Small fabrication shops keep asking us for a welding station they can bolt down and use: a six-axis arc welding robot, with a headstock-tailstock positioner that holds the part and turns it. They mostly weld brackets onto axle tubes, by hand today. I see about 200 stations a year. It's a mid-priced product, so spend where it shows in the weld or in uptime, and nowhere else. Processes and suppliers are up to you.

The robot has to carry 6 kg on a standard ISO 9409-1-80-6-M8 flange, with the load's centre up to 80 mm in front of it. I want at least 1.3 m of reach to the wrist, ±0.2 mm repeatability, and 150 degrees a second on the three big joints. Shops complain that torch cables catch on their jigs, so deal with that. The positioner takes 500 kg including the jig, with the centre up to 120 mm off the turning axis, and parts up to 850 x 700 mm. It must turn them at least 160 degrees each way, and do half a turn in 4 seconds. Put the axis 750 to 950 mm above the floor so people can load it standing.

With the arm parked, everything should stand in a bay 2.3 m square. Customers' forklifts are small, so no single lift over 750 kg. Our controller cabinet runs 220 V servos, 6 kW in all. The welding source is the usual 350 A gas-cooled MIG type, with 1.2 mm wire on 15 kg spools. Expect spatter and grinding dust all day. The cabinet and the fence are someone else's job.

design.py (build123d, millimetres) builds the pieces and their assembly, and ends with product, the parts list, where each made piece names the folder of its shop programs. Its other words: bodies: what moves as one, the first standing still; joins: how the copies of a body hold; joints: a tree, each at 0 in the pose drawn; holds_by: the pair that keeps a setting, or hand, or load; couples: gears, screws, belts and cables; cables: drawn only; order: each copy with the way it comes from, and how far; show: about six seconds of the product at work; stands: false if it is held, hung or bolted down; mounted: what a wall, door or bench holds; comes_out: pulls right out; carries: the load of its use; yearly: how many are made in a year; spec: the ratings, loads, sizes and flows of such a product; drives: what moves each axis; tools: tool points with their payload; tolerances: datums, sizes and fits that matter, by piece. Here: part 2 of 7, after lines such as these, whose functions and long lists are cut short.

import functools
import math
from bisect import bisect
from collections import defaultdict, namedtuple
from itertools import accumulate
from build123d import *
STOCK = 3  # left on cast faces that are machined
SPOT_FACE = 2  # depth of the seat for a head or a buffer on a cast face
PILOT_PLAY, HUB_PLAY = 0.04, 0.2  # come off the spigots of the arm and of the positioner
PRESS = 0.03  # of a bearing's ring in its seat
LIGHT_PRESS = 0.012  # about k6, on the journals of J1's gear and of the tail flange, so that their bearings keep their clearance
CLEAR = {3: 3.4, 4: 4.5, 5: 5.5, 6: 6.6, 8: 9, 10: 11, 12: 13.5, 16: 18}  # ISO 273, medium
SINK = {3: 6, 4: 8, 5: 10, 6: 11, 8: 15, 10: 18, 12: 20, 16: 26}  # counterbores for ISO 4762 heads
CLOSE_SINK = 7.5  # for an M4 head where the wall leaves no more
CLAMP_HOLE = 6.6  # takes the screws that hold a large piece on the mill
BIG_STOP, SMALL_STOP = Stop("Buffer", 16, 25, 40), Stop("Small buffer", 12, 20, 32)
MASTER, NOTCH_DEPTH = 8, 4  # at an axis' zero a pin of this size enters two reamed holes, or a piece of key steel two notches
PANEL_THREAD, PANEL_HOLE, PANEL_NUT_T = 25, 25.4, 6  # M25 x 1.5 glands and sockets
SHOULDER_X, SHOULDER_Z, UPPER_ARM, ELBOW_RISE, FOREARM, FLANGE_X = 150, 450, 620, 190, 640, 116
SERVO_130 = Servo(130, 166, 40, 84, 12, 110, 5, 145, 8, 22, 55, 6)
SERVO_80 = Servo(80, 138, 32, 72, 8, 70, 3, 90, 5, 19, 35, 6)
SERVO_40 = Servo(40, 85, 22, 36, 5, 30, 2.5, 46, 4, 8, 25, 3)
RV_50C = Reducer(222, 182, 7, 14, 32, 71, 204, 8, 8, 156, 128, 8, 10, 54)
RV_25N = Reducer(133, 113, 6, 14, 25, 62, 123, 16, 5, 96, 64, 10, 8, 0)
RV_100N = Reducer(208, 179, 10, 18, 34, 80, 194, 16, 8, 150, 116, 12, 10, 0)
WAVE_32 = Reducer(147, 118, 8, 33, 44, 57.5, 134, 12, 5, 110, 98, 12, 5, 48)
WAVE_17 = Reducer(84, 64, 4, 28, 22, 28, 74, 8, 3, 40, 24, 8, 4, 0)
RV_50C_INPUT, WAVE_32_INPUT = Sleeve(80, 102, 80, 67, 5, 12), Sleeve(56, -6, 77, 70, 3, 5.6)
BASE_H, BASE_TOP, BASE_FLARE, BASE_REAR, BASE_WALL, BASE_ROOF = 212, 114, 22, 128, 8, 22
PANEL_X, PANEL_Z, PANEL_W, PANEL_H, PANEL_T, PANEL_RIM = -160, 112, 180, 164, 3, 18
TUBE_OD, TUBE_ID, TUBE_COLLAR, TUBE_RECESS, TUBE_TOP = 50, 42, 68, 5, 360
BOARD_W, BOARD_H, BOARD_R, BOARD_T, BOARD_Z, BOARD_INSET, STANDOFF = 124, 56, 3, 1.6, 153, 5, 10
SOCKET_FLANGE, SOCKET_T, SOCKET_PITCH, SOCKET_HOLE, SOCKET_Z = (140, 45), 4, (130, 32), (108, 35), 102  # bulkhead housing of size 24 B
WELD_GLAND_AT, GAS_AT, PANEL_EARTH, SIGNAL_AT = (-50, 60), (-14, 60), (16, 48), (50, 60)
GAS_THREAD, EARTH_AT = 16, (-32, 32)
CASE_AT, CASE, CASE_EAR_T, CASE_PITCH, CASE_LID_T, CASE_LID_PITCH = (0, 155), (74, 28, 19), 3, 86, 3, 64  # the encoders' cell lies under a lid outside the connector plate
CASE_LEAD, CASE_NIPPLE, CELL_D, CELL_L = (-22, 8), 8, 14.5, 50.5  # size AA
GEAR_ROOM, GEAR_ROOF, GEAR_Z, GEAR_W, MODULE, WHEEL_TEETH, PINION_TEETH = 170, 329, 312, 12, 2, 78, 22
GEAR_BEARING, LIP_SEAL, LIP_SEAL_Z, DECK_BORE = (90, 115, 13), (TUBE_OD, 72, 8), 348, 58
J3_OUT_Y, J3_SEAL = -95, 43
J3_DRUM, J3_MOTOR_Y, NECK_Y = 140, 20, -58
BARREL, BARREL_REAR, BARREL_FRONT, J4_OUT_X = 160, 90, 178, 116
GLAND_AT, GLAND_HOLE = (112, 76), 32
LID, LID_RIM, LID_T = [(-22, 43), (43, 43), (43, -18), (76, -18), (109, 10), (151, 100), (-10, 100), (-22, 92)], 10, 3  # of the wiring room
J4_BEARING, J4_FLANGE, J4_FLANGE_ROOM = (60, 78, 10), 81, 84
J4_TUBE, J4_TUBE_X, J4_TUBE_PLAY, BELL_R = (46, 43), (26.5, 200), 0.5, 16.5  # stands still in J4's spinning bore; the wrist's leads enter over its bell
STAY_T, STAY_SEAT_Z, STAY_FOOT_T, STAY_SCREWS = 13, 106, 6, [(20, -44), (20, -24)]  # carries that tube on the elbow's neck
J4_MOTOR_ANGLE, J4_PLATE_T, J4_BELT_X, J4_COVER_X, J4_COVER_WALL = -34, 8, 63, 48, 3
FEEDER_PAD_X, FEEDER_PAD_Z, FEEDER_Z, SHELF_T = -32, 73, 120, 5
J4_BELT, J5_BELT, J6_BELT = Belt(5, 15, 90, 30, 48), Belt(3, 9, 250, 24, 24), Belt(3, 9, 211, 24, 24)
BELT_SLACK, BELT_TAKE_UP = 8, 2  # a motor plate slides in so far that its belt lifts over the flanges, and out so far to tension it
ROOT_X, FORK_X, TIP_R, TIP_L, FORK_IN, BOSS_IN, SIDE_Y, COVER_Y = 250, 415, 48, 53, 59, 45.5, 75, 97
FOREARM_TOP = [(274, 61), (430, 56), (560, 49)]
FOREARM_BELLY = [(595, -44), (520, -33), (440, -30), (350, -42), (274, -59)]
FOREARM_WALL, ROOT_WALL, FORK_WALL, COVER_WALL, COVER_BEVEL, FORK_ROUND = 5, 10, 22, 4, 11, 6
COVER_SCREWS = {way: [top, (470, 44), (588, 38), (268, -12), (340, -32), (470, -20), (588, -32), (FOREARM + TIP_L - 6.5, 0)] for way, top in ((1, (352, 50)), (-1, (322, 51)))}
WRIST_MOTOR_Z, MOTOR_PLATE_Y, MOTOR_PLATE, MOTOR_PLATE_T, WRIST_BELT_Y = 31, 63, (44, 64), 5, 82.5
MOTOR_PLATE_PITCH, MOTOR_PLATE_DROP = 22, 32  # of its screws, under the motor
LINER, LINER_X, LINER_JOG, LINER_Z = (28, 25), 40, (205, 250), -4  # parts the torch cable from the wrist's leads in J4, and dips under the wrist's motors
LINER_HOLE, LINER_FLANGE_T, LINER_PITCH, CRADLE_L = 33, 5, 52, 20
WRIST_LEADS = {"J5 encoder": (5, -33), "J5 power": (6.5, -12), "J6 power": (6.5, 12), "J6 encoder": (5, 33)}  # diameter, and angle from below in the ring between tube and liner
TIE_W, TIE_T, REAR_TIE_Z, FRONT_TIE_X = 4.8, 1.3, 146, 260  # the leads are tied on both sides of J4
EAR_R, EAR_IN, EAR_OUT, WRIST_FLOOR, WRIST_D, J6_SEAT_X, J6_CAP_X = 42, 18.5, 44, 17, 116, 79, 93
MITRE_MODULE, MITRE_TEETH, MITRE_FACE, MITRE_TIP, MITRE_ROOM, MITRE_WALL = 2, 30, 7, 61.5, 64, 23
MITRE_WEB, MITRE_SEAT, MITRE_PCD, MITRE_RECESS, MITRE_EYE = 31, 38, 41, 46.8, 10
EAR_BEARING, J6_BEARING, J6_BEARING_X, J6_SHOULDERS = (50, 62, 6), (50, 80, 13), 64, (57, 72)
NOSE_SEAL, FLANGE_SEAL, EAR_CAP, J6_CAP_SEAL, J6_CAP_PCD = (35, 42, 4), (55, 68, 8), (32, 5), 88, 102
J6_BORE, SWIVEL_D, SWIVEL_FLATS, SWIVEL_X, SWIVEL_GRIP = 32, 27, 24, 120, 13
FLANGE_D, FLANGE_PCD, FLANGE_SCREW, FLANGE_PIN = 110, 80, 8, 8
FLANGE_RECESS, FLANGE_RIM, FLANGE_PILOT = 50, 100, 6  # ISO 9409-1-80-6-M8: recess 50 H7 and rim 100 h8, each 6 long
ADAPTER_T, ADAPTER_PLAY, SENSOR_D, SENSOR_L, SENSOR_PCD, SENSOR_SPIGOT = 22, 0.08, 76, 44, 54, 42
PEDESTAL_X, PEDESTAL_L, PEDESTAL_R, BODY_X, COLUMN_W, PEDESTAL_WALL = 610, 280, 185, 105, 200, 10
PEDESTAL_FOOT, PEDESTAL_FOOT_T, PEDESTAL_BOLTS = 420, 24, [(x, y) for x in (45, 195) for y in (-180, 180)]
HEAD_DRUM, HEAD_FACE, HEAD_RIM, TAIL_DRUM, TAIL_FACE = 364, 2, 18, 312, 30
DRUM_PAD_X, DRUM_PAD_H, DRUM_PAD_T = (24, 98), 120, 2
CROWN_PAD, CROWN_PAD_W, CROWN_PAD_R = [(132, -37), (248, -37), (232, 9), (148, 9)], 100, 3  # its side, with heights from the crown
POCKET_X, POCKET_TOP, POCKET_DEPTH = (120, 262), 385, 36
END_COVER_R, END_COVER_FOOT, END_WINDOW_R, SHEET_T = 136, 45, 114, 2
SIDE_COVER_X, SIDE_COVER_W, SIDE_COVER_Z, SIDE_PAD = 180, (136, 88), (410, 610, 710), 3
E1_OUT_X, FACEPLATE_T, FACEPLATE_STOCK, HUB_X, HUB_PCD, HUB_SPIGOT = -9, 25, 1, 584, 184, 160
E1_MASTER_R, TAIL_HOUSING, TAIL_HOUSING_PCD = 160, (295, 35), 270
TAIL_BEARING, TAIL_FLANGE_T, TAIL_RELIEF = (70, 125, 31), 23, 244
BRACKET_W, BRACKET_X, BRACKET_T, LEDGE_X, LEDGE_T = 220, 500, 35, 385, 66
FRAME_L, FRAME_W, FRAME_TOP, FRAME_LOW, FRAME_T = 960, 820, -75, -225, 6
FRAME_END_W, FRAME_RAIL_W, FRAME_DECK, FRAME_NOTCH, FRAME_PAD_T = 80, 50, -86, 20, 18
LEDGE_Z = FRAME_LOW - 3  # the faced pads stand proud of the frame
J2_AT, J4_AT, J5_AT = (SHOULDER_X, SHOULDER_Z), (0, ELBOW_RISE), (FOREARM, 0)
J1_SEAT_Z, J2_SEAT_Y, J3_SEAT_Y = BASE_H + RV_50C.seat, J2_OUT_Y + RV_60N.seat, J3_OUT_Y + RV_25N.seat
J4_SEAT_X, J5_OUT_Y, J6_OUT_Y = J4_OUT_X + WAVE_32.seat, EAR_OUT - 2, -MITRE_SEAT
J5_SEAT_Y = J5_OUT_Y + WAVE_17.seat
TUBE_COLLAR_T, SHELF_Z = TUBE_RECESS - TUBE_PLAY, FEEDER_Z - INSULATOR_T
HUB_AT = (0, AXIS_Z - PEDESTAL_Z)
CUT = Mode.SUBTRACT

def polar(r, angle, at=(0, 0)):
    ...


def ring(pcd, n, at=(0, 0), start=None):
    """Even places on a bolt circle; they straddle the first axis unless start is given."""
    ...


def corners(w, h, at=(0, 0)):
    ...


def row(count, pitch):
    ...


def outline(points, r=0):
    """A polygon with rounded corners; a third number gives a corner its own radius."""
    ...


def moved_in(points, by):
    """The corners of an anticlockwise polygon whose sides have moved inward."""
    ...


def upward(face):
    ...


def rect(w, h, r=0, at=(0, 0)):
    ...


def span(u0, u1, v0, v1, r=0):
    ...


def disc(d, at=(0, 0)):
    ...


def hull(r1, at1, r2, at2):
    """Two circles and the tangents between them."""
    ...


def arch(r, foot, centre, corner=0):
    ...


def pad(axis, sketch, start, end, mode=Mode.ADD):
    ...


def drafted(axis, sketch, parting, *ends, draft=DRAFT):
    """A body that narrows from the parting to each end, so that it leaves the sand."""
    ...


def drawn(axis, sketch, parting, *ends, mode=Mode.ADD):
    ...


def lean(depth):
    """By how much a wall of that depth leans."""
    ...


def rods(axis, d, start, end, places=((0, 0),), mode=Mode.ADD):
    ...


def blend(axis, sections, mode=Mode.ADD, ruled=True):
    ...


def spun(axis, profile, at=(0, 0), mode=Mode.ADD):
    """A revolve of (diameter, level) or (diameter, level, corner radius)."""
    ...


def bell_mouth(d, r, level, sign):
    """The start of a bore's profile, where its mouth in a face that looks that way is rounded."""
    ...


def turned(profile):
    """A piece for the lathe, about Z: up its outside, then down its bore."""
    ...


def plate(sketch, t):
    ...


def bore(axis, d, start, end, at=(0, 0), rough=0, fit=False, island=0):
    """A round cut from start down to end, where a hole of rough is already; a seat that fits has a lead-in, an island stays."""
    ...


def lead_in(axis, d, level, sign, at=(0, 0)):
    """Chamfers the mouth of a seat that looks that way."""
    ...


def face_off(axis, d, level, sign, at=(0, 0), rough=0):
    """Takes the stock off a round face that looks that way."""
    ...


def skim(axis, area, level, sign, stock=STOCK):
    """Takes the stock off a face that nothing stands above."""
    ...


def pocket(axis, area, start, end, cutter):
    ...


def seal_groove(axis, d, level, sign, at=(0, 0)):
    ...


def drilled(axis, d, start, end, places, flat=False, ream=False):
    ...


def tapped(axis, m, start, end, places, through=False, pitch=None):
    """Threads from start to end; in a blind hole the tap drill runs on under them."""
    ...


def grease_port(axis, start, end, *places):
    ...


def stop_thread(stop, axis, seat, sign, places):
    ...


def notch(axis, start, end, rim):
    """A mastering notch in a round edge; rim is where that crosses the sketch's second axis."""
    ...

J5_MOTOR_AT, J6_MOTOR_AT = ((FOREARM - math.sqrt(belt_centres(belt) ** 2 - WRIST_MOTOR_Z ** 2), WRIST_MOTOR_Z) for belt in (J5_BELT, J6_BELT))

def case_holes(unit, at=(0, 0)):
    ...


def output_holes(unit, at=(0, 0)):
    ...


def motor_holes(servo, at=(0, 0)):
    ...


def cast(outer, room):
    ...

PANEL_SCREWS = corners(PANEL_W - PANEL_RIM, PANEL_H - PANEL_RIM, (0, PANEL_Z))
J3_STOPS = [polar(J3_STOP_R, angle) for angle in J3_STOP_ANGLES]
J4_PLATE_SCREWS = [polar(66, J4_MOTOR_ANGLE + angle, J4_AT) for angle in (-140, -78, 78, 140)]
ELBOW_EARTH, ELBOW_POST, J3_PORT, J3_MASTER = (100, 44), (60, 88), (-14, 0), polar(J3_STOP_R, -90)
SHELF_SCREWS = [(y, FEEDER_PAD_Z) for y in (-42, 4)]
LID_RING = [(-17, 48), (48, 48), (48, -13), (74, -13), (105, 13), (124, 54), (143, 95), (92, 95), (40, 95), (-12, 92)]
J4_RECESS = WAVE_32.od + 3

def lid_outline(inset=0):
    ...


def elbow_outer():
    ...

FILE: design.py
@functools.cache
def elbow_room():
    with BuildPart() as room:
        wide, narrow = RV_25N.body - 2 * STOCK, SERVO_80.spigot - 2 * STOCK
        spun("Y", [(0, J3_SEAT_Y - STOCK), (wide, J3_SEAT_Y - STOCK), (wide, -38), (wide + 8, -34), (wide + 8, -12, 8), (narrow + 8, -4, 4), (narrow, -2), (narrow, J3_MOTOR_Y + STOCK), (0, J3_MOTOR_Y + STOCK)])
        wide, middle, narrow = J4_RECESS - 2 * STOCK, WAVE_32.body + 6, J4_BEARING[1] - 12
        spun("X", [(0, BARREL_REAR - STOCK), (narrow, BARREL_REAR - STOCK), (narrow, J4_OUT_X + STOCK), (WAVE_32.out - 2 * STOCK, J4_OUT_X + STOCK), (WAVE_32.out - 2 * STOCK, J4_OUT_X + 7), (middle + 12, J4_OUT_X + 7, 4),
                   (wide, J4_OUT_X + 18, 4), (wide, BARREL_FRONT + STOCK), (0, BARREL_FRONT + STOCK)], J4_AT)
        pad("Y", outline([(-8, 72), (52, 52), (73, -8), (101, 16), (142, 100), (-2, 96)], 7), NECK_Y + 10, 8)  # the wiring room and its mouth
        pad("Y", lid_outline(LID_RIM), 2, J3_MOTOR_Y + STOCK)
        rods("Y", 2 * SMALL_STOP.screw, NECK_Y, NECK_Y + 33, J3_STOPS, CUT)  # bosses of the stops
    return room.part


def make_elbow():
    with BuildPart() as elbow:
        cast(elbow_outer(), elbow_room())
        face_off("Y", J3_DRUM + 2, J3_SEAT_Y, -1, rough=RV_25N.body - 2 * STOCK)
        bore("Y", RV_25N.body, J3_SEAT_Y, J3_OUT_Y + RV_25N.length + 2, rough=RV_25N.body - 2 * STOCK, fit=True)
        bore("Y", SERVO_80.spigot, -6, J3_MOTOR_Y + STOCK + 1, rough=SERVO_80.spigot - 2 * STOCK, fit=True)  # the motor's pilot, in line with the reducer's
        tapped("Y", RV_25N.screw, J3_SEAT_Y, J3_SEAT_Y + 16, case_holes(RV_25N))
        drilled("Y", SMALL_STOP.buffer + 2, NECK_Y, NECK_Y + SPOT_FACE, J3_STOPS, flat=True)
        stop_thread(SMALL_STOP, "Y", NECK_Y + SPOT_FACE, -1, J3_STOPS)
        drilled("Y", MASTER, NECK_Y, 0, [J3_MASTER], ream=True)
        grease_port("X", -J3_DRUM / 2 - 1, -40, J3_PORT)
        drilled("Y", GLAND_HOLE + 12, NECK_Y, NECK_Y + SPOT_FACE, [GLAND_AT], flat=True)
        tapped("Y", GLAND_HOLE, NECK_Y + SPOT_FACE, NECK_Y + 10, [GLAND_AT], through=True)
        tapped("Y", 6, NECK_Y, NECK_Y + 10, [ELBOW_POST], through=True)
        pocket("Y", span(-12, J4_COVER_X + 2, STAY_SEAT_Z, STAY_SEAT_Z + 26, 9), NECK_Y, STAY_SCREWS[1][1] + 10, 16)  # seat of the J4 tube's stay
        tapped("Z", 5, STAY_SEAT_Z, STAY_SEAT_Z - 11, STAY_SCREWS)
        tapped("Y", 5, NECK_Y + 10, NECK_Y, [ELBOW_EARTH], through=True)  # its face is left bare
        skim("Y", span(-58, 154, -58, 102), J3_MOTOR_Y, 1)
        lead_in("Y", SERVO_80.spigot, J3_MOTOR_Y, 1)
        tapped("Y", SERVO_80.screw, J3_MOTOR_Y, J3_MOTOR_Y - 14, motor_holes(SERVO_80))
        tapped("Y", 4, J3_MOTOR_Y, J3_MOTOR_Y - 9, LID_RING)
        face_off("X", BARREL + 4, BARREL_FRONT, 1, J4_AT, rough=J4_RECESS - 2 * STOCK)
        bore("X", J4_RECESS, BARREL_FRONT, J4_OUT_X + 22, J4_AT, rough=J4_RECESS - 2 * STOCK)
        bore("X", WAVE_32.body + 4, J4_OUT_X + 8, J4_OUT_X + 4, J4_AT, rough=WAVE_32.out - 2 * STOCK)
        bore("X", WAVE_32.out, J4_OUT_X + 4, J4_OUT_X, J4_AT, rough=J4_BEARING[1] - 12, fit=True)
        bore("X", J4_FLANGE_ROOM, J4_OUT_X, BARREL_REAR + J4_BEARING[2] + 2, J4_AT, rough=J4_BEARING[1] - 12)
        bore("X", J4_BEARING[1] - 6, BARREL_REAR + J4_BEARING[2] + 2, BARREL_REAR + J4_BEARING[2], J4_AT, rough=J4_BEARING[1] - 12)
        notch("X", BARREL_FRONT, BARREL_FRONT - 6, ELBOW_RISE + J4_RECESS / 2)
        face_off("X", BARREL - 4, BARREL_REAR, -1, J4_AT, rough=J4_BEARING[1] - 12)
        bore("X", J4_BEARING[1], BARREL_REAR, BARREL_REAR + J4_BEARING[2] + 0.5, J4_AT, rough=J4_BEARING[1] - 12, fit=True)
        drilled("X", SINK[WAVE_32.out_screw], BARREL_REAR, BARREL_REAR + 8, output_holes(WAVE_32, J4_AT), flat=True)
        drilled("X", CLEAR[WAVE_32.out_screw], BARREL_REAR + 8, J4_OUT_X, output_holes(WAVE_32, J4_AT))
        tapped("X", 5, BARREL_REAR, BARREL_REAR + 13, J4_PLATE_SCREWS)
        pocket("X", span(-62, 23, FEEDER_PAD_Z - 12, FEEDER_PAD_Z + 22, 10), FEEDER_PAD_X - 2 * STOCK, FEEDER_PAD_X - STOCK, 16)
        tapped("X", 8, FEEDER_PAD_X - STOCK, FEEDER_PAD_X - STOCK + 18, SHELF_SCREWS)
    return elbow.part


def forearm_side(inset):
    """The arched side of the forearm, which its covers share."""
    top = [(x, z - inset) for x, z in FOREARM_TOP] + [(FOREARM, TIP_R - inset)]
    belly = [(FOREARM, inset - TIP_R)] + [(x, z + inset) for x, z in FOREARM_BELLY]
    rear, corner = ROOT_X + inset, FOREARM_TOP[0][0] - ROOT_X - inset
    high, low = (top[0][0], top[0][1] - corner), (belly[-1][0], belly[-1][1] + corner)
    return upward(Face(Wire([
        Edge.make_spline([Vector(p) for p in top], [Vector(1, 0), Vector(1, 0)]), Edge.make_ellipse(TIP_L - inset, TIP_R - inset, Plane(origin=J5_AT), -90, 90),
        Edge.make_spline([Vector(p) for p in belly], [Vector(-1, 0), Vector(-1, 0)]), Edge.make_three_point_arc(belly[-1], polar(corner, 225, low), (rear, low[1])),
        Edge.make_line((rear, low[1]), (rear, high[1])), Edge.make_three_point_arc((rear, high[1]), polar(corner, 135, high), top[0])])))


def motor_plate_screws(at):
    return [(at[0] + x + (BELT_SLACK - BELT_TAKE_UP) / 2, at[1] - MOTOR_PLATE_DROP) for x in row(2, MOTOR_PLATE_PITCH)]


def motor_way(at, half, below, above, r):
    """The room that something of that half width needs, as it slides with a wrist motor."""
    return span(at[0] - half - BELT_TAKE_UP, at[0] + half + BELT_SLACK, at[1] - below, at[1] + above, r)


WRIST_MOTORS = [(1, J5_MOTOR_AT), (-1, J6_MOTOR_AT)]
ROOT_D, ROOT_FLOOR = BARREL - 6, J4_OUT_X + WAVE_32.length + 1.5
LINER_HOLE_AT, LINER_SCREWS = (0, LINER_Z / 2), [(y, LINER_Z / 2) for y in row(2, LINER_PITCH)]


@functools.cache
def forearm_outer():
    side, crown = SIDE_Y + STOCK, lean(SIDE_Y + STOCK)
    with BuildPart() as body:
        blend("Y", [(-side, forearm_side(0)), (0, forearm_side(-crown)), (side, forearm_side(0))])
        blend("Z", [(z, span(FORK_X - flare, FOREARM + 90, -FORK_IN, FORK_IN, 16)) for z, flare in ((-70, 0), (44, 0), (70, 22))], CUT)  # the fork
        rim = forearm_side(0).outer_wire()
        fillet([edge for edge in body.edges() if (at := edge.center()).X > FORK_X - 30 and 1 < abs(at.Y) < FORK_IN + 1 and rim.distance_to((at.X, at.Z)) < crown], FORK_ROUND)
        for way in (1, -1):
            spun("Y", [(0, way * (BOSS_IN - STOCK)), (2 * TIP_R - 6, way * (BOSS_IN - STOCK)), (2 * TIP_R - 3, way * (FORK_IN + 1)), (0, way * (FORK_IN + 1))], J5_AT)
            blend("Y", [(way * y, hull(16 + flare, (FORK_X + 36, 12), 20 + flare, (FOREARM - 76, 4))) for y, flare in ((FORK_IN + 7, 0), (side, 1))], CUT)  # lightens the tine
        spun("X", [(0, J4_SEAT_X - STOCK), (ROOT_D, J4_SEAT_X - STOCK), (ROOT_D, BARREL_FRONT + 1), (BARREL - 8, BARREL_FRONT + 14, 30), (130, ROOT_X - 6, 30), (126, ROOT_X + 16, 8), (100, ROOT_X + 34), (0, ROOT_X + 34)])
        spun("X", [(0, BARREL_FRONT + 2), (92, BARREL_FRONT + 2), (96, BARREL_FRONT + 12, 20), (72, ROOT_X + 10, 60), (48, ROOT_X + 50), (0, ROOT_X + 50)], (0, 32))  # fairing on the root
    return body.part


@functools.cache
def forearm_room():
    wide, narrow, half = WAVE_32.body - 2 * STOCK, J4_TUBE[0] - 6, SERVO_40.side / 2 + 1.5
    with BuildPart() as room:
        pad("Y", forearm_side(FOREARM_WALL) & span(ROOT_X, FORK_X - FORK_WALL, -80, 80), -MOTOR_PLATE_Y + 10, MOTOR_PLATE_Y - 10)
        spun("X", [(0, J4_SEAT_X - STOCK), (wide, J4_SEAT_X - STOCK), (wide, ROOT_FLOOR - STOCK), (narrow, ROOT_FLOOR - STOCK), (narrow, J4_TUBE_X[1] - 2), (narrow + 20, J4_TUBE_X[1] - 2), (narrow + 26, ROOT_FLOOR + ROOT_WALL),
                   (134, ROOT_FLOOR + ROOT_WALL, 10), (110, ROOT_X + 4, 10), (88, ROOT_X + 24), (0, ROOT_X + 24)])
        for way, at in WRIST_MOTORS:  # each motor goes in from one side, and is plugged from the other
            pad("Y", motor_way(at, half, half, half, 4), way * 40, way * (SIDE_Y + STOCK))
            pad("Y", motor_way(at, 18, 51, 11, 8), -way * 40, -way * (SIDE_Y + STOCK))
            rods("Y", WAVE_17.body - 2 * STOCK, way * (BOSS_IN - STOCK), way * (SIDE_Y + STOCK), [J5_AT])
    return room.part


def make_forearm():
    half = MOTOR_PLATE[0] / 2 + 1
    with BuildPart() as forearm:
        cast(forearm_outer(), forearm_room())
        face_off("X", BARREL, J4_SEAT_X, -1, rough=WAVE_32.body - 2 * STOCK)
        bore("X", ROOT_D + 4, J4_SEAT_X, BARREL_FRONT + 1, island=J4_RECESS - 2)  # runs in the elbow's barrel
        bore("X", WAVE_32.body, J4_SEAT_X, ROOT_FLOOR, rough=J4_TUBE[0] - 6, fit=True)
        bore("X", J4_TUBE[0] + J4_TUBE_PLAY, ROOT_FLOOR, J4_TUBE_X[1], rough=J4_TUBE[0] - 6, fit=True)
        tapped("X", WAVE_32.screw, J4_SEAT_X, J4_SEAT_X + 16, case_holes(WAVE_32))
        notch("X", BARREL_FRONT + 1, BARREL_FRONT + 7, J4_RECESS / 2 + NOTCH_DEPTH)
        drilled("X", LINER_HOLE, FORK_X, FORK_X - FORK_WALL, [LINER_HOLE_AT])
        tapped("X", 4, FORK_X, FORK_X - 10, LINER_SCREWS)
        tapped("X", 3, FOREARM + TIP_R - 1, FOREARM + TIP_R - 8, [(-BOSS_IN - y, 0) for y in (4, 10.5)])  # for J5's zero mark
        for way, at in WRIST_MOTORS:
            skim("Y", span(ROOT_X - 1, FOREARM + TIP_L + 1, -66, 66), way * SIDE_Y, way)
            pocket("Y", motor_way(at, half, MOTOR_PLATE[1] + 2 - half, half, 5), way * SIDE_Y, way * MOTOR_PLATE_Y, 8)
            tapped("Y", 4, way * MOTOR_PLATE_Y, way * (MOTOR_PLATE_Y - 10), motor_plate_screws(at), through=True)
            tapped("Y", 4, way * SIDE_Y, way * (SIDE_Y - 10), COVER_SCREWS[way])
            bore("Y", WAVE_17.od + 1, way * SIDE_Y, way * J5_SEAT_Y, J5_AT, rough=WAVE_17.body - 2 * STOCK)  # J5's reducer sits on the left, and J6's on the right
            tapped("Y", WAVE_17.screw, way * J5_SEAT_Y, way * (J5_SEAT_Y - 9), case_holes(WAVE_17, J5_AT))
        bore("Y", WAVE_17.body, J5_SEAT_Y, -J5_SEAT_Y - 1, J5_AT, rough=WAVE_17.body - 2 * STOCK, fit=True)  # both pilots are bored in one pass
        lead_in("Y", WAVE_17.body, -J5_SEAT_Y, -1, J5_AT)
        pocket("Z", rect(2 * TIP_R + 24, 2 * BOSS_IN, 10, J5_AT), -TIP_R, TIP_R, 20)  # between the bosses
        pocket("Z", rect(MASTER, 14, 3, (FOREARM, BOSS_IN)), -TIP_R, NOTCH_DEPTH - EAR_R, 5)  # J5's mastering notch
    return forearm.part


COVER_SEAT = SIDE_Y + 8


@functools.cache
def forearm_cover_outer(way):
    with BuildPart() as body:
        blend("Y", [(way * y, forearm_side(inset)) for y, inset in ((SIDE_Y - 2, 0), (SIDE_Y + 10, 0.5), (SIDE_Y + 13, 1.6), (COVER_Y - 1, COVER_BEVEL - 2), (COVER_Y, COVER_BEVEL + 1))])
    return body.part


@functools.cache
def forearm_cover_room(way):
    with BuildPart() as room:
        blend("Y", [(way * y, forearm_side(COVER_WALL + inset)) for y, inset in ((SIDE_Y - 2, 0), (SIDE_Y + 11, 0.7), (COVER_Y - COVER_WALL, COVER_BEVEL - 3))])
        for x, z in COVER_SCREWS[way]:  # bosses, each tied to the nearest wall
            wall = (x + 20, z) if x > FOREARM else (x, z + math.copysign(20, z)) if x > FOREARM_TOP[0][0] else (ROOT_X, z)
            blend("Y", [(way * y, hull(r, (x, z), r, wall)) for y, r in ((SIDE_Y - 2, 6.5), (COVER_Y, 7.5))], CUT)
    return room.part


def forearm_cover(way):
    with BuildPart() as cover:  # bedded in liquid gasket
        cast(forearm_cover_outer(way), forearm_cover_room(way))
        skim("Y", span(ROOT_X, FOREARM + TIP_L, -66, 66), way * SIDE_Y, -way, 2)
        drilled("Y", CLOSE_SINK, way * COVER_Y, way * COVER_SEAT, COVER_SCREWS[way], flat=True)
        drilled("Y", CLEAR[4], way * COVER_SEAT, way * SIDE_Y, COVER_SCREWS[way])
    return cover.part


def make_left_cover():
    return forearm_cover(1)


def make_right_cover():
    return forearm_cover(-1)


LOCK_SCREWS, WRIST_FLAT, WRIST_PORT, WRIST_PARTING = [(0, -38), (0, 38)], 60, (46, 0), 40
J6_CAP_SCREWS, NOSE_SEAL_X = ring(J6_CAP_PCD, 8), WRIST_FLOOR + 1


@functools.cache
def wrist_outer():
    floor, face, parting = WRIST_FLOOR - STOCK, J6_SEAT_X + STOCK, WRIST_PARTING
    ear = outline([(-EAR_R, 0.8 - EAR_R, EAR_R - 1), (parting, -EAR_R - 0.8), (70, -24), (70, 24), (parting, EAR_R + 0.8), (-EAR_R, EAR_R - 0.8, EAR_R - 1)])
    with BuildPart() as body:
        for way in (1, -1):
            blend("Y", [(way * (EAR_IN - STOCK - 1.5), ear), (way * (EAR_OUT + STOCK + 1), ear)])
        add([drafted("X", span(way * (EAR_IN - STOCK - 1), way * (EAR_OUT + STOCK + 0.5), -60, 60), parting, -EAR_R - 1, face) for way in (1, -1)], mode=Mode.INTERSECT)
        spun("X", [(0, floor), (WRIST_D - 24, floor), (WRIST_D + 2 * lean(face - parting), parting), (WRIST_D, face), (0, face)])
        blend("X", [(floor + 1, rect(58, 92, 3)), (parting - 4, rect(60, 2 * WRIST_FLAT, 3)), (parting, rect(60.4, 2 * WRIST_FLAT + 0.4, 3)), (J6_SEAT_X - 4, rect(59, 2 * WRIST_FLAT - 1, 3))])  # flats above and below
    return body.part


@functools.cache
def wrist_room():
    with BuildPart() as room:
        wide, narrow = J6_BEARING[1] - 2 * STOCK, MITRE_ROOM - 2 * STOCK
        spun("X", [(0, MITRE_WALL + STOCK), (narrow, MITRE_WALL + STOCK, 4), (narrow, J6_BEARING_X + STOCK), (wide, J6_BEARING_X + STOCK), (wide, J6_SEAT_X + STOCK), (0, J6_SEAT_X + STOCK)])
    return room.part


def make_wrist():
    narrow = MITRE_ROOM - 2 * STOCK
    with BuildPart() as wrist:  # the gears' room is shut by two lip seals, an O-ring, a cap and the sealed bearing of the right ear
        cast(wrist_outer(), wrist_room())
        pocket("X", rect(2 * EAR_IN, 150, 9), -EAR_R, WRIST_FLOOR, 16)  # the cable's way between the ears
        tapped("X", 3, WRIST_FLOOR, WRIST_FLOOR + 7, LOCK_SCREWS)
        face_off("X", WRIST_D + 4, J6_SEAT_X, 1, rough=J6_BEARING[1] - 2 * STOCK)
        bore("X", J6_BEARING[1], J6_SEAT_X, J6_BEARING_X, rough=narrow, fit=True)
        bore("X", J6_SHOULDERS[1], J6_BEARING_X, J6_BEARING_X - 6, rough=narrow)
        bore("X", MITRE_ROOM, J6_BEARING_X - 6, MITRE_WALL + STOCK, rough=narrow)
        bore("X", MITRE_ROOM, MITRE_WALL + STOCK, MITRE_WALL)
        bore("X", NOSE_SEAL[1], MITRE_WALL, NOSE_SEAL_X, fit=True)
        bore("X", NOSE_SEAL[0] + 1, NOSE_SEAL_X, WRIST_FLOOR - 1)
        seal_groove("X", J6_CAP_SEAL, J6_SEAT_X, 1)
        tapped("X", 4, J6_SEAT_X, J6_SEAT_X - 13, J6_CAP_SCREWS)
        grease_port("Z", -WRIST_FLAT, 1 - MITRE_ROOM / 2, WRIST_PORT)
        tapped("Z", 4, WRIST_FLAT, WRIST_FLAT - 7, [(J6_SEAT_X - 12, y) for y in row(3, 11)])  # for a hose clip
        for way in (1, -1):
            bore("Y", 2 * TIP_R, way * (WRIST_D / 2 + 1), way * EAR_OUT)  # room for the forearm's bosses
        bore("Y", WAVE_17.out, EAR_OUT, J5_OUT_Y, fit=True)
        drilled("Y", CLEAR[WAVE_17.out_screw], J5_OUT_Y, EAR_OUT - 9, output_holes(WAVE_17))
        notch("Y", EAR_OUT, EAR_OUT - 6, -EAR_R)
        bore("Y", EAR_BEARING[1], -EAR_OUT, -MITRE_WALL, fit=True)
        bore("Y", EAR_CAP[0], -MITRE_WALL, -EAR_IN + 0.5, fit=True)  # the driver's way to the left ear
        drilled("Y", CLOSE_SINK, EAR_IN, EAR_OUT - 9, output_holes(WAVE_17), flat=True)
    return wrist.part


# The positioner's castings. A pedestal's x runs outward from the fixture, and its foot stands on z = 0.
END_COVER_SCREWS = [(way * (END_COVER_R - 10), z) for z in (70, 354, 638) for way in (-1, 1)] + [(0, HUB_AT[1] + END_COVER_R - 10)]
SIDE_COVER_SCREWS = [(SIDE_COVER_X + way * (w / 2 - 11), z) for w, z in zip(SIDE_COVER_W, (SIDE_COVER_Z[0] + 14, SIDE_COVER_Z[2] - 16)) for way in (-1, 1)]
HEAD_CLAMPS, TAIL_CLAMPS, HEAD_EARTH = [polar(146, angle, HUB_AT) for angle in (226, 255, 285, 314)], ring(214, 4, HUB_AT, 0), (0, HUB_AT[1] - 116)
BRUSH_SCREWS, CELL_BOX_AT, CELL_BOX_PITCH = [(y, HUB_AT[1] - 70) for y in (-34, 34)], (-107, HUB_AT[1]), 46
CELL_BOX_SCREWS = [(CELL_BOX_AT[0], CELL_BOX_AT[1] + z) for z in row(2, CELL_BOX_PITCH)]
TIE_PAD_W, TIE_PAD_H, TIE_PAD_AT, TIE_PAD_Y = 70, 26, (200, 56), PEDESTAL_R - POCKET_DEPTH + 6
CABLE_PORT = (0, 240)


def side_cover_outline(margin=0):
    (wide, narrow), (low, step, top) = (w / 2 + margin for w in SIDE_COVER_W), SIDE_COVER_Z
    half = [(wide, low - margin), (wide, step + margin), (narrow, step + margin), (narrow, top + margin)]
    return outline([(SIDE_COVER_X + x, z) for x, z in half] + [(SIDE_COVER_X - x, z) for x, z in half[::-1]], 4)


def side_pocket(way, margin=0):
    x0, x1 = POCKET_X
    blend("Y", [(way * (PEDESTAL_R + 1), span(x0 - margin, x1 + margin, -40, POCKET_TOP + margin, 10 + margin)),
                (way * (PEDESTAL_R - POCKET_DEPTH - margin), span(x0 + 12 - margin, x1 - 12 + margin, -40, POCKET_TOP - 22 + margin, 10 + margin))], CUT)


def crown_pad(r, inset=0):
    top, half = HUB_AT[1] + PEDESTAL_R, CROWN_PAD_W / 2 - inset
    drawn("Y", outline([(x, top + z) for x, z in moved_in(CROWN_PAD, inset)], r), 0, -half, half)

@functools.cache
def pedestal_outer(drum, face, front):
    axis, top = HUB_AT[1], HUB_AT[1] + PEDESTAL_R
    with BuildPart() as body:
        pad("X", arch(PEDESTAL_R, 0, axis), BODY_X - 1, PEDESTAL_L)
        fillet([edge for edge in body.edges() if edge.center().Z > 1 and edge.bounding_box().size.X < 1], 10)
        side = [(BODY_X - 1 + lean(PEDESTAL_R + 1), PEDESTAL_R + 1), (PEDESTAL_L + 10, PEDESTAL_R + 1)]
        pad("Z", outline([(BODY_X - 1, 0), *((x, -y) for x, y in side), *side[::-1]]), -10, top + 10, Mode.INTERSECT)
        for way in (1, -1):
            side_pocket(way)
        spun("X", [(0, face), (drum, face, 4), (drum, BODY_X + 12), (0, BODY_X + 12)], HUB_AT)
        flank = [(face + 4, COLUMN_W / 2, 10), (BODY_X + 8, COLUMN_W / 2, 0)]
        pad("Z", outline([(face + 4 - lean(COLUMN_W / 2), 0, 0), *((x, -y, r) for x, y, r in flank), *flank[::-1]]), 0, axis)
        pad("Z", span(face - 12, PEDESTAL_L, -PEDESTAL_FOOT / 2, PEDESTAL_FOOT / 2, 14), -STOCK, PEDESTAL_FOOT_T)
        crown_pad(CROWN_PAD_R)
        drawn("Y", side_cover_outline(3), front * (PEDESTAL_R - 8), front * (PEDESTAL_R + SIDE_PAD))
        if front < 0:
            drawn("Y", rect(TIE_PAD_W, TIE_PAD_H, 6, TIE_PAD_AT), POCKET_DEPTH - PEDESTAL_R + 1, -TIE_PAD_Y)  # pad for a cable tie
        else:
            panel = span(*DRUM_PAD_X, axis - DRUM_PAD_H / 2, axis + DRUM_PAD_H / 2, 5)
            skin = Solid.make_cylinder(drum / 2 + DRUM_PAD_T, BODY_X, Plane((0, 0, axis), (0, 0, 1), (1, 0, 0)))
            add(drafted("Y", panel, drum / 2 - 20, PEDESTAL_R + 1) & skin)  # raised panel on the drum
    return body.part


@functools.cache
def pedestal_room(drum, face, front, wall_x, mouth):
    axis, wall = HUB_AT[1], PEDESTAL_WALL
    with BuildPart() as room:
        crown_pad(wall / 2, wall)  # the pad on the crown is hollow, so that the wall stays even
        fillet(room.faces().filter_by(Axis.Y).edges(), CROWN_PAD_R)
        pad("X", arch(PEDESTAL_R - wall, PEDESTAL_FOOT_T, axis, 6), BODY_X + wall, PEDESTAL_L - wall - 4)
        for way in (1, -1):
            side_pocket(way, wall)
        spun("X", [(0, wall_x), (drum - 2 * wall - 4, wall_x, 8), (drum - 2 * wall - 4, BODY_X + wall + 6), (0, BODY_X + wall + 6)], HUB_AT)
        pad("Z", span(face + 4 + wall, BODY_X + 30, wall - COLUMN_W / 2, COLUMN_W / 2 - wall, 6), PEDESTAL_FOOT_T, axis - drum / 2 + 4)
        pad("X", arch(END_WINDOW_R, END_COVER_FOOT + 22, axis, 12), PEDESTAL_L - 30, PEDESTAL_L)
        pad("Y", rect(SIDE_COVER_W[0] - 44, 150, 12, (SIDE_COVER_X, SIDE_COVER_Z[0] + 105)), front * (PEDESTAL_R - 20), front * (PEDESTAL_R + SIDE_PAD))
        flat = span(SIDE_COVER_X - SIDE_COVER_W[1] / 2, SIDE_COVER_X + SIDE_COVER_W[1] / 2, SIDE_COVER_Z[1], SIDE_COVER_Z[2] - wall / 2, 4)
        pad("Y", flat, 0, front * (PEDESTAL_R - wall))  # the wall stays even where the side cover's pad runs up into the arch
        rods("X", mouth, face, wall_x + 1, [HUB_AT])
    return room.part


HEAD_CASTING = (HEAD_DRUM, HEAD_FACE, 1)
TAIL_CASTING = (TAIL_DRUM, TAIL_FACE - STOCK, -1)
HEAD_SEAT_X, TAIL_SEAT_X = E1_OUT_X + RV_100N.seat, TAIL_FACE + 4
HEAD_WALL, TAIL_WALL = (HEAD_SEAT_X + 20, RV_100N.body - 2 * STOCK), (TAIL_SEAT_X + 24, 96)


def machine_pedestal(face, front):
    skim("Z", span(face - 12, PEDESTAL_L, -PEDESTAL_FOOT / 2, PEDESTAL_FOOT / 2), 0, -1)
    drilled("Z", CLEAR[16], 0, PEDESTAL_FOOT_T, PEDESTAL_BOLTS)
    tapped("X", 6, PEDESTAL_L, PEDESTAL_L - PEDESTAL_WALL - 4, END_COVER_SCREWS, through=True)
    tapped("Y", 6, front * (PEDESTAL_R + SIDE_PAD), front * (PEDESTAL_R - PEDESTAL_WALL - 2), SIDE_COVER_SCREWS, through=True)


def make_headstock():
    with BuildPart() as head:
        cast(pedestal_outer(*HEAD_CASTING), head_room())
        machine_pedestal(HEAD_FACE, 1)
        drilled("X", CLAMP_HOLE, HEAD_FACE, HEAD_FACE + HEAD_RIM, HEAD_CLAMPS)
        bore("X", RV_100N.od + 5, HEAD_FACE, HEAD_SEAT_X, HUB_AT, rough=HEAD_WALL[1])
        bore("X", RV_100N.body, HEAD_SEAT_X, HEAD_WALL[0] + 1, HUB_AT, rough=HEAD_WALL[1], fit=True)
        tapped("X", RV_100N.screw, HEAD_SEAT_X, HEAD_WALL[0], case_holes(RV_100N, HUB_AT), through=True)
        drilled("X", MASTER, HEAD_FACE, HEAD_FACE + 12, [polar(E1_MASTER_R, 90, HUB_AT)], ream=True)
        tapped("X", 5, HEAD_WALL[0], HEAD_WALL[0] - 10, [HEAD_EARTH])  # its face is left bare
        tapped("X", 4, HEAD_WALL[0], HEAD_WALL[0] - 10, CELL_BOX_SCREWS)
    return head.part


def make_tailstock():
    with BuildPart() as tail:
        cast(pedestal_outer(*TAIL_CASTING), tail_room())
        machine_pedestal(TAIL_FACE - STOCK, -1)
        drilled("X", CLAMP_HOLE, TAIL_FACE - STOCK, TAIL_WALL[0], TAIL_CLAMPS)
        bore("X", TAIL_DRUM + 4, TAIL_FACE - STOCK, TAIL_FACE, HUB_AT, rough=TAIL_RELIEF)
        bore("X", TAIL_HOUSING[0] + HUB_PLAY, TAIL_FACE, TAIL_SEAT_X, HUB_AT, rough=TAIL_RELIEF, fit=True)
        tapped("X", 10, TAIL_SEAT_X, TAIL_SEAT_X + 18, ring(TAIL_HOUSING_PCD, 12, HUB_AT))
        tapped("X", 6, TAIL_WALL[0], TAIL_WALL[0] - 13, BRUSH_SCREWS)
        tapped("Y", 6, -TIE_PAD_Y, 9 - TIE_PAD_Y, [(TIE_PAD_AT[0] + x, TIE_PAD_AT[1]) for x in row(2, 44)])
    return tail.part


@functools.cache
def head_room():
    inside, thin = HEAD_DRUM - 2 * PEDESTAL_WALL - 6, HEAD_FACE + HEAD_RIM
    with BuildPart() as room:  # the wall is thick only round the reducer
        add(pedestal_room(*HEAD_CASTING, *HEAD_WALL))
        spun("X", [(252, HEAD_WALL[0] + 10), (268, thin, 6), (inside, thin, 6), (inside, HEAD_WALL[0] + 10)], HUB_AT)
    return room.part


@functools.cache
def tail_room():
    (x, z), inside = TIE_PAD_AT, POCKET_DEPTH + PEDESTAL_WALL - PEDESTAL_R
    with BuildPart() as room:
        add(pedestal_room(*TAIL_CASTING, *TAIL_WALL))
        rods("X", TAIL_RELIEF, TAIL_FACE - STOCK, TAIL_SEAT_X + 6, [HUB_AT])
        taper = outline([(inside, PEDESTAL_FOOT_T), (inside + PEDESTAL_WALL, PEDESTAL_FOOT_T), (inside, z + TIE_PAD_H / 2)])
        pad("X", taper, x - TIE_PAD_W / 2, x + TIE_PAD_W / 2, CUT)  # the wall thickens from the tie's pad to the foot, which feeds it as it freezes
    return room.part


LEDGE_PIN, LEDGE_PIN_AT, LEDGE_GRIP = 10, (FRAME_L / 2 - FRAME_END_W / 2, 0), 27
LEDGE_BOLTS, HUB_SCREW_X, BRACKET_PARTING = corners(36, 170, LEDGE_PIN_AT), BRACKET_X + 20, BRACKET_X + BRACKET_T - 8


@functools.cache
def bracket_outer():
    back, top, low, half = BRACKET_X + BRACKET_T, LEDGE_Z + STOCK, LEDGE_Z - LEDGE_T, BRACKET_W / 2
    with BuildPart() as body:
        pad("Y", outline([(back, top + lean(back - LEDGE_X)), (LEDGE_X, top), (LEDGE_X, LEDGE_Z - 26, 8), (LEDGE_X + 50, low + 10, 20), (BRACKET_PARTING, low), (back, low + 2)]), -half - 1, half + 1)
        drawn("X", span(-half, half, low - 10, 0), BRACKET_PARTING, LEDGE_X, back, mode=Mode.INTERSECT)
        drawn("X", arch(half, LEDGE_Z - 10, 0), BRACKET_PARTING, BRACKET_X, back)
        spun("X", [(0, back - 1), (BRACKET_W - 4, back - 1), (BRACKET_W - 8, HUB_X + 2 * STOCK), (0, HUB_X + 2 * STOCK)])
    return body.part


@functools.cache
def bracket_room():
    with BuildPart() as room:
        spun("X", [(0, BRACKET_X + 16), (134, BRACKET_X + 16, 10), (142, HUB_X + 2 * STOCK), (0, HUB_X + 2 * STOCK)])
        blend("Z", [(LEDGE_Z - 18, span(LEDGE_X + 36, BRACKET_X + 8, -52, 52, 12)), (LEDGE_Z - LEDGE_T - 2, span(LEDGE_X + 30, BRACKET_X + 14, -60, 60, 14))])
    return room.part


def make_drop_bracket():
    with BuildPart() as bracket:
        cast(bracket_outer(), bracket_room())
        face_off("X", BRACKET_W, HUB_X + STOCK, 1, rough=140)
        bore("X", BRACKET_W + 4, HUB_X + STOCK, HUB_X, island=HUB_SPIGOT - HUB_PLAY, fit=True)
        drilled("X", CLEAR[10], HUB_X, HUB_SCREW_X, ring(HUB_PCD, 6))
        drilled("X", SINK[10], BRACKET_X, HUB_SCREW_X, ring(HUB_PCD, 6), flat=True)
        drilled("X", 25, BRACKET_X, BRACKET_X + 16, [(0, 0)])  # for the earth cable
        pocket("X", span(-BRACKET_W / 2 - 14, BRACKET_W / 2 + 14, LEDGE_Z, LEDGE_Z + 32, 11), LEDGE_X, FRAME_L / 2 + 2, 20)  # the ledge
        drilled("Z", SINK[12], LEDGE_Z - LEDGE_T, LEDGE_Z - LEDGE_GRIP, LEDGE_BOLTS, flat=True)
        drilled("Z", CLEAR[12], LEDGE_Z - LEDGE_GRIP, LEDGE_Z, LEDGE_BOLTS)
        drilled("Z", LEDGE_PIN, LEDGE_Z, LEDGE_Z - 18, [LEDGE_PIN_AT], ream=True)
    return bracket.part


def make_j1_guide_tube():
    with BuildPart() as tube:  # guards the harness and keeps the grease in
        top = TUBE_TOP - BASE_H + TUBE_RECESS
        turned([(TUBE_COLLAR, 0), (TUBE_COLLAR, TUBE_COLLAR_T), (TUBE_OD, TUBE_COLLAR_T), (TUBE_OD, top - 3), (TUBE_OD - 2, top), (TUBE_ID + 2, top), (TUBE_ID, top - 1), (TUBE_ID, 1), (TUBE_ID + 2, 0)])
    return tube.part


BACKLASH = 0.06


def gear_outline(teeth):
    """Involute teeth of 20 degrees; the first stands on x."""
    pitch = MODULE * teeth / 2
    base, root, tip = pitch * math.cos(math.radians(20)), pitch - 1.25 * MODULE, pitch + MODULE
    roll = lambda r: math.degrees(math.tan(math.acos(base / r)) - math.acos(base / r))
    half = lambda r: math.degrees((math.pi * MODULE / 2 - BACKLASH) / (2 * pitch)) + roll(pitch) - roll(max(r, base))
    radii, edges = [max(base, root) + (tip - max(base, root)) * k / 4 for k in range(5)], []
    for k in range(teeth):
        here, step = 360 * k / teeth, 360 / teeth
        for way in (-1, 1):
            edges.append(Edge.make_spline([Vector(polar(r, here + way * half(r))) for r in radii]))
            edges += [Edge.make_line(polar(root, here + way * half(root)), polar(base, here + way * half(root)))] if base > root else []
        edges.append(Edge.make_three_point_arc(polar(tip, here - half(tip)), polar(tip, here), polar(tip, here + half(tip))))
        edges.append(Edge.make_three_point_arc(polar(root, here + half(root)), polar(root, here + step / 2), polar(root, here + step - half(root))))
    return upward(Face(Wire(edges)))


GEAR_PILOT, PINION_W, PINION_L, PINION_HUB = 2, 14, 28, 38


def make_j1_centre_gear():
    tip, sleeve, (d, _, wide), shoulder = MODULE * (WHEEL_TEETH + 2), RV_50C_INPUT, GEAR_BEARING, GEAR_ROOF - GEAR_Z
    with BuildPart() as gear:  # runs between the reducer's bearing and the one on its hub
        turned([(tip, 0), (tip, GEAR_W), (d + 6, GEAR_W), (d + 6, shoulder), (d + LIGHT_PRESS, shoulder), (d + LIGHT_PRESS, shoulder + wide - 1), (d - 1, shoulder + wide), (sleeve.pcd + 10, shoulder + wide), (sleeve.pcd + 10, GEAR_W),
                (RV_50C.bore, GEAR_W), (RV_50C.bore, GEAR_PILOT), (sleeve.end_d, GEAR_PILOT), (sleeve.end_d, 0.5), (sleeve.end_d + 1, 0)])
        pad("Z", disc(tip + 2) - gear_outline(WHEEL_TEETH), 0, GEAR_W, CUT)
        drilled("Z", CLEAR[sleeve.screw], GEAR_W, GEAR_PILOT, ring(sleeve.pcd, 6))
    return gear.part


def keyway(servo):
    return span(0, servo.shaft / 2 + servo.key / 2 - 0.2, -servo.key / 2, servo.key / 2)


def make_j1_pinion():
    tip, shaft = MODULE * (PINION_TEETH + 2), SERVO_130.shaft
    with BuildPart() as pinion:
        turned([(tip, 0), (tip, PINION_W), (PINION_HUB, PINION_W), (PINION_HUB, PINION_L - 1), (PINION_HUB - 2, PINION_L), (shaft + 1, PINION_L), (shaft, PINION_L - 0.5), (shaft, 0)])
        pad("Z", disc(tip + 2) - gear_outline(PINION_TEETH), 0, PINION_W, CUT)
        pad("Z", keyway(SERVO_130), 0, PINION_L, CUT)
        tapped("Y", 5, PINION_HUB / 2, shaft / 2 - 1, [(0, PINION_L - 7)], through=True)
    return pinion.part


J4_SHAFT_X = J4_BELT_X - 10
J4_INPUT_X = J4_OUT_X + WAVE_32_INPUT.end
J4_WEB, DOG_D, DOG_L = 4, 3.5, 2.5  # the pulley's two set screws have dog points


def make_j4_shaft():
    d, end, shoulder, sleeve = J4_BEARING[0], J4_INPUT_X - J4_SHAFT_X, BARREL_REAR + J4_BEARING[2] - J4_SHAFT_X, WAVE_32_INPUT
    with BuildPart() as shaft:  # from the pulley to the reducer's input
        turned([(d - 1, 0), (d - PILOT_PLAY / 2, 1), (d - PILOT_PLAY / 2, shoulder - J4_BEARING[2] - 2), (d + PRESS, shoulder - J4_BEARING[2] - 1), (d + PRESS, shoulder), (d + 3, shoulder),
                (d + 3, end - J4_WEB), (J4_FLANGE, end - J4_WEB), (J4_FLANGE, end + 3), (sleeve.end_d + 1, end + 3), (sleeve.end_d, end + 2.5), (sleeve.end_d, end), (d - 6, end), (d - 6, 0)])
        drilled("Z", CLEAR[sleeve.screw], end, end - J4_WEB, ring(sleeve.pcd, 6))
        for axis in "XY":
            drilled(axis, DOG_D, -d / 2, 4 - d / 2, [(0, J4_BELT_X - J4_SHAFT_X - hub_size(J4_BELT, d)[1])])
    return shaft.part


LEAD_R = (J4_TUBE[1] + LINER[0]) / 4
LEAD_PLACES = {name: polar(LEAD_R, angle - 90) for name, (_, angle) in WRIST_LEADS.items()}
LEADS_HALF, LEADS_T, STAY_WALL = max(LEAD_PLACES[name][0] + d / 2 for name, (d, _) in WRIST_LEADS.items()), max(d for d, _ in WRIST_LEADS.values()), 4


def make_j4_guide_tube():
    (od, bore_d), (back, end), (x, left), (_, right) = J4_TUBE, J4_TUBE_X, *STAY_SCREWS
    front, low, cradle, bell = back + STAY_T, STAY_SEAT_Z + STAY_FOOT_T, back + BELL_R + 1, bore_d + 2 * BELL_R + 2
    stay = [(left - 8, low), (LEADS_HALF + 8, low), (LEADS_HALF + 8, ELBOW_RISE), (-bore_d / 2, ELBOW_RISE)]
    with BuildPart() as tube:  # its front end runs in the forearm
        pad("X", outline(stay), back, front)
        pad("X", outline(moved_in(stay, STAY_WALL), 3), back + STAY_WALL, front, CUT)
        pad("Z", pierced(span(x - 7, front, left - 8, right + 8), CLEAR[6], STAY_SCREWS), STAY_SEAT_Z, low)
        spun("X", [(0, back), (bell, back), (bell, back + 3), (bell - 14, back + 4), (od + 4, front), (od, front), (od, end - 1), (od - 0.6, end), (0, end)], J4_AT)
        spun("X", [*bell_mouth(bore_d, BELL_R, back, -1), (bore_d, end - 3, 10), (bore_d + 0.8, end), (0, end)], J4_AT, CUT)
        gap = outline([J4_AT, polar(od, -140, J4_AT), polar(od, -40, J4_AT)])
        pad("X", disc(od, J4_AT) - disc(LINER[0] + J4_TUBE_PLAY, J4_AT) - gap, cradle, cradle + CRADLE_L)  # carries the liner's rear end
        for way in (1, -1):  # slots for the tie
            pad("X", rect(TIE_T + 1, TIE_W + 1, 0, (way * (LEADS_HALF + (TIE_T + 1) / 2), REAR_TIE_Z)), back, front, CUT)
    return tube.part


def make_cable_liner():
    (od, bore_d), face, mouth = LINER, FORK_X + LINER_FLANGE_T, (0, LINER_Z)
    run = lambda d: [(LINER_X + 2, disc(d)), (LINER_JOG[0], disc(d)), (LINER_JOG[1], disc(d, mouth)), (face, disc(d, mouth))]
    with BuildPart() as liner:  # goes in from the fork
        blend("X", [(LINER_X, disc(od - 0.8)), *run(od)])
        spun("X", [(0, FORK_X - 12), (LINER_HOLE - 2, FORK_X - 12), (LINER_HOLE - 0.3, FORK_X - 10), (LINER_HOLE - 0.3, FORK_X), (0, FORK_X)], LINER_HOLE_AT)
        pad("X", pierced(rect(LINER_PITCH + 12, LINER_HOLE + 9, 12, LINER_HOLE_AT), CLEAR[4], LINER_SCREWS), FORK_X, face)
        blend("X", [(LINER_X, disc(bore_d + 0.6)), *run(bore_d)], CUT)
        spun("X", [*bell_mouth(bore_d, LINER_FLANGE_T, face, 1), (bore_d, FORK_X - 1), (0, FORK_X - 1)], mouth, CUT)
    return liner.part


def make_ear_cap():
    d, t = EAR_CAP
    with BuildPart() as cap:
        turned([(0, 0), (d - 1, 0), (d + 2 * PRESS, 0.5), (d + 2 * PRESS, t - 1), (d + 3, t - 1), (d + 3, t), (0, t)])
    return cap.part


J6_BEARING_END = J6_BEARING_X + J6_BEARING[2]
SPINDLE_X, SPINDLE_PCD, SPINDLE_SEAT_X = (WRIST_FLOOR + 0.5, J6_BEARING_END - 3.5), 41.5, J6_BEARING_END + 18


def make_j6_spindle():
    (start, end), nose, seat, shoulder = SPINDLE_X, NOSE_SEAL[0] - PILOT_PLAY / 2, J6_BEARING[0] - PILOT_PLAY / 2, J6_SHOULDERS[0]
    with BuildPart() as spindle:  # from the ring gear to the tool flange, which clamps the bearing's inner ring against its shoulder
        turned([(nose - 1.2, start), (nose, start + 1.5), (nose, MITRE_SEAT), (MITRE_PCD + 8.5, MITRE_SEAT), (MITRE_PCD + 8.5, J6_BEARING_X - 11), (shoulder, J6_BEARING_X - 4), (shoulder, J6_BEARING_X), (seat, J6_BEARING_X),
                (seat, end - 0.5), (seat - 1, end), (J6_BORE + 1, end), (J6_BORE, end - 0.5), (J6_BORE, start)])
        tapped("Z", 3, MITRE_SEAT, MITRE_SEAT + 7, ring(MITRE_PCD, 8))
        tapped("Z", 4, end, end - 10, ring(SPINDLE_PCD, 6, start=0))
    return spindle.part


J6_CAP_GAP, J6_CAP_SINK = 0.2, 5  # the cap bears on the bearing's outer ring, and only its O-ring on the wrist


def make_j6_bearing_cap():
    spigot, face, (d, od, wide), seal = J6_BEARING[1] - PILOT_PLAY, J6_SEAT_X + J6_CAP_GAP, FLANGE_SEAL, J6_SEAT_X + 1
    with BuildPart() as cap:
        turned([(spigot - 1, J6_BEARING_END), (spigot, J6_BEARING_END + 0.5), (spigot, face), (WRIST_D - 1, face), (WRIST_D, face + 0.5), (WRIST_D, J6_CAP_X - 1), (WRIST_D - 2, J6_CAP_X), (d + 3, J6_CAP_X), (d + 3, seal + wide),
                (od, seal + wide), (od, seal), (J6_SHOULDERS[1], seal - 1), (J6_SHOULDERS[1], J6_BEARING_END)])
        drilled("Z", SINK[4], J6_CAP_X, J6_CAP_X - J6_CAP_SINK, J6_CAP_SCREWS, flat=True)
        drilled("Z", CLEAR[4], J6_CAP_X - J6_CAP_SINK, face, J6_CAP_SCREWS)
        notch("Z", J6_CAP_X, J6_CAP_X - 6, WRIST_D / 2)
    return cap.part


FLANGE_HOLES, FLANGE_PIN_AT = ring(FLANGE_PCD, 6), [(FLANGE_PCD / 2, 0)]


def make_tool_flange():
    spigot, hub, back, step = J6_BEARING[0] - PILOT_PLAY / 2, FLANGE_SEAL[0], J6_CAP_X + 1, FLANGE_X - FLANGE_PILOT
    with BuildPart() as flange:
        turned([(spigot - 1, SPINDLE_X[1] + 0.5), (spigot, SPINDLE_X[1] + 1), (spigot, J6_BEARING_END), (hub - 1, J6_BEARING_END), (hub, J6_BEARING_END + 1.5), (hub, back), (FLANGE_D - 1, back), (FLANGE_D, back + 0.5),
                (FLANGE_D, step - 0.5), (FLANGE_D - 1, step), (FLANGE_RIM, step), (FLANGE_RIM, FLANGE_X - 0.5), (FLANGE_RIM - 1, FLANGE_X), (FLANGE_RECESS + 1, FLANGE_X), (FLANGE_RECESS, FLANGE_X - 0.5), (FLANGE_RECESS, step),
                (J6_BORE, step), (J6_BORE, SPINDLE_X[1] + 0.5)])
        drilled("Z", CLOSE_SINK, step, SPINDLE_SEAT_X, ring(SPINDLE_PCD, 6, start=0), flat=True)
        drilled("Z", CLEAR[4], SPINDLE_SEAT_X, SPINDLE_X[1] + 0.5, ring(SPINDLE_PCD, 6, start=0))
        tapped("Z", FLANGE_SCREW, FLANGE_X, back, FLANGE_HOLES, through=True)
        drilled("Z", FLANGE_PIN, FLANGE_X, FLANGE_X - 9, FLANGE_PIN_AT, ream=True)
        notch("Z", back, back + 6, FLANGE_D / 2)
    return flange.part


SENSOR_HOLES, SENSOR_PILOT = ring(SENSOR_PCD, 4), 2
ADAPTER_SINK_D, ADAPTER_SINK, ADAPTER_THREAD = 17, 13, 14  # the flange's screws keep clear of the sensor, and the sensor's of the flange


def make_torch_adapter():
    skirt, rim = 0.5 - FLANGE_PILOT, FLANGE_RIM + ADAPTER_PLAY
    with BuildPart() as adapter:  # insulates the live sensor and torch from the arm; its skirt centres on the flange's rim
        turned([(FLANGE_D - 1, skirt), (FLANGE_D, skirt + 0.5), (FLANGE_D, ADAPTER_T - 1), (FLANGE_D - 2, ADAPTER_T), (SENSOR_SPIGOT + 1, ADAPTER_T), (SENSOR_SPIGOT, ADAPTER_T - 0.5), (SENSOR_SPIGOT, ADAPTER_T - SENSOR_PILOT - 1),
                (J6_BORE, ADAPTER_T - SENSOR_PILOT - 1), (J6_BORE, 0), (rim, 0), (rim, skirt + 0.5), (rim + 1, skirt)])
        drilled("Z", ADAPTER_SINK_D, ADAPTER_T, ADAPTER_T - ADAPTER_SINK, FLANGE_HOLES, flat=True)
        drilled("Z", CLEAR[FLANGE_SCREW], ADAPTER_T - ADAPTER_SINK, 0, FLANGE_HOLES)
        tapped("Z", 5, ADAPTER_T, ADAPTER_T - ADAPTER_THREAD, SENSOR_HOLES)
        drilled("Z", FLANGE_PIN + 0.1, 0, 9, FLANGE_PIN_AT)
        tapped("X", 5, FLANGE_D / 2, FLANGE_D / 2 - 10, [(0, ADAPTER_T - 7)])  # for a hose clip
    return adapter.part


# Sheet pieces and covers of the arm
def pierced(sketch, d, places):
    return sketch - [disc(d, at) for at in places]


def belt_slot(d, angle, at):
    """For a screw at that place, in a plate whose motor lies that way from the driven pulley."""
    return hull(d / 2, polar(BELT_SLACK, angle, at), d / 2, polar(-BELT_TAKE_UP, angle, at))


SOCKET_SCREWS = corners(*SOCKET_PITCH, (0, SOCKET_Z))
BOARD_HOLES = corners(BOARD_W - 2 * BOARD_INSET, BOARD_H - 2 * BOARD_INSET)
BOARD_PLUGS = {"supply": (54, -9), "inlet": (32, -9), "J2": (6, -9), "J1": (-10, -9), "arm": (-36, -9), "arm 5 V": (10, 12), "cell": (-46, 12)}
CASE_SCREWS, CASE_LID_SCREWS = ([(y, 0) for y in row(2, pitch)] for pitch in (CASE_PITCH, CASE_LID_PITCH))
LEAD_HOLE, LEAD_HOLE_AT = 10, (CASE_AT[0] + CASE_LEAD[0], CASE_AT[1] + CASE_LEAD[1] - BOARD_Z)  # the cell's lead comes through the board
BOARD_POSTS = [(y, z + BOARD_Z) for y, z in BOARD_HOLES]


def make_connector_plate():
    blank = pierced(pierced(rect(PANEL_W, PANEL_H, 10, (0, PANEL_Z)), CLEAR[5], PANEL_SCREWS), CLEAR[3], BOARD_POSTS) - Pos(CASE_AT) * disc(CASE_NIPPLE + 0.4, CASE_LEAD)
    with BuildPart() as panel:
        plate(pierced(pierced(blank, GAS_THREAD + 0.4, [GAS_AT]), PANEL_HOLE, [WELD_GLAND_AT, SIGNAL_AT]) - rect(*SOCKET_HOLE, 2, (0, SOCKET_Z)), PANEL_T)
        tapped("Z", 4, PANEL_T, 0, SOCKET_SCREWS + [(CASE_AT[0] + y, CASE_AT[1]) for y, _ in CASE_SCREWS], through=True)
        tapped("Z", 5, PANEL_T, 0, [PANEL_EARTH], through=True)  # its face is left bare
    return panel.part


def make_battery_board():
    with BuildPart() as board:  # feeds the encoders and backs up their turn counters
        pad("Z", pierced(pierced(rect(BOARD_W, BOARD_H, BOARD_R), 3.2, BOARD_HOLES), LEAD_HOLE, [LEAD_HOLE_AT]), 0, BOARD_T)
    return board.part
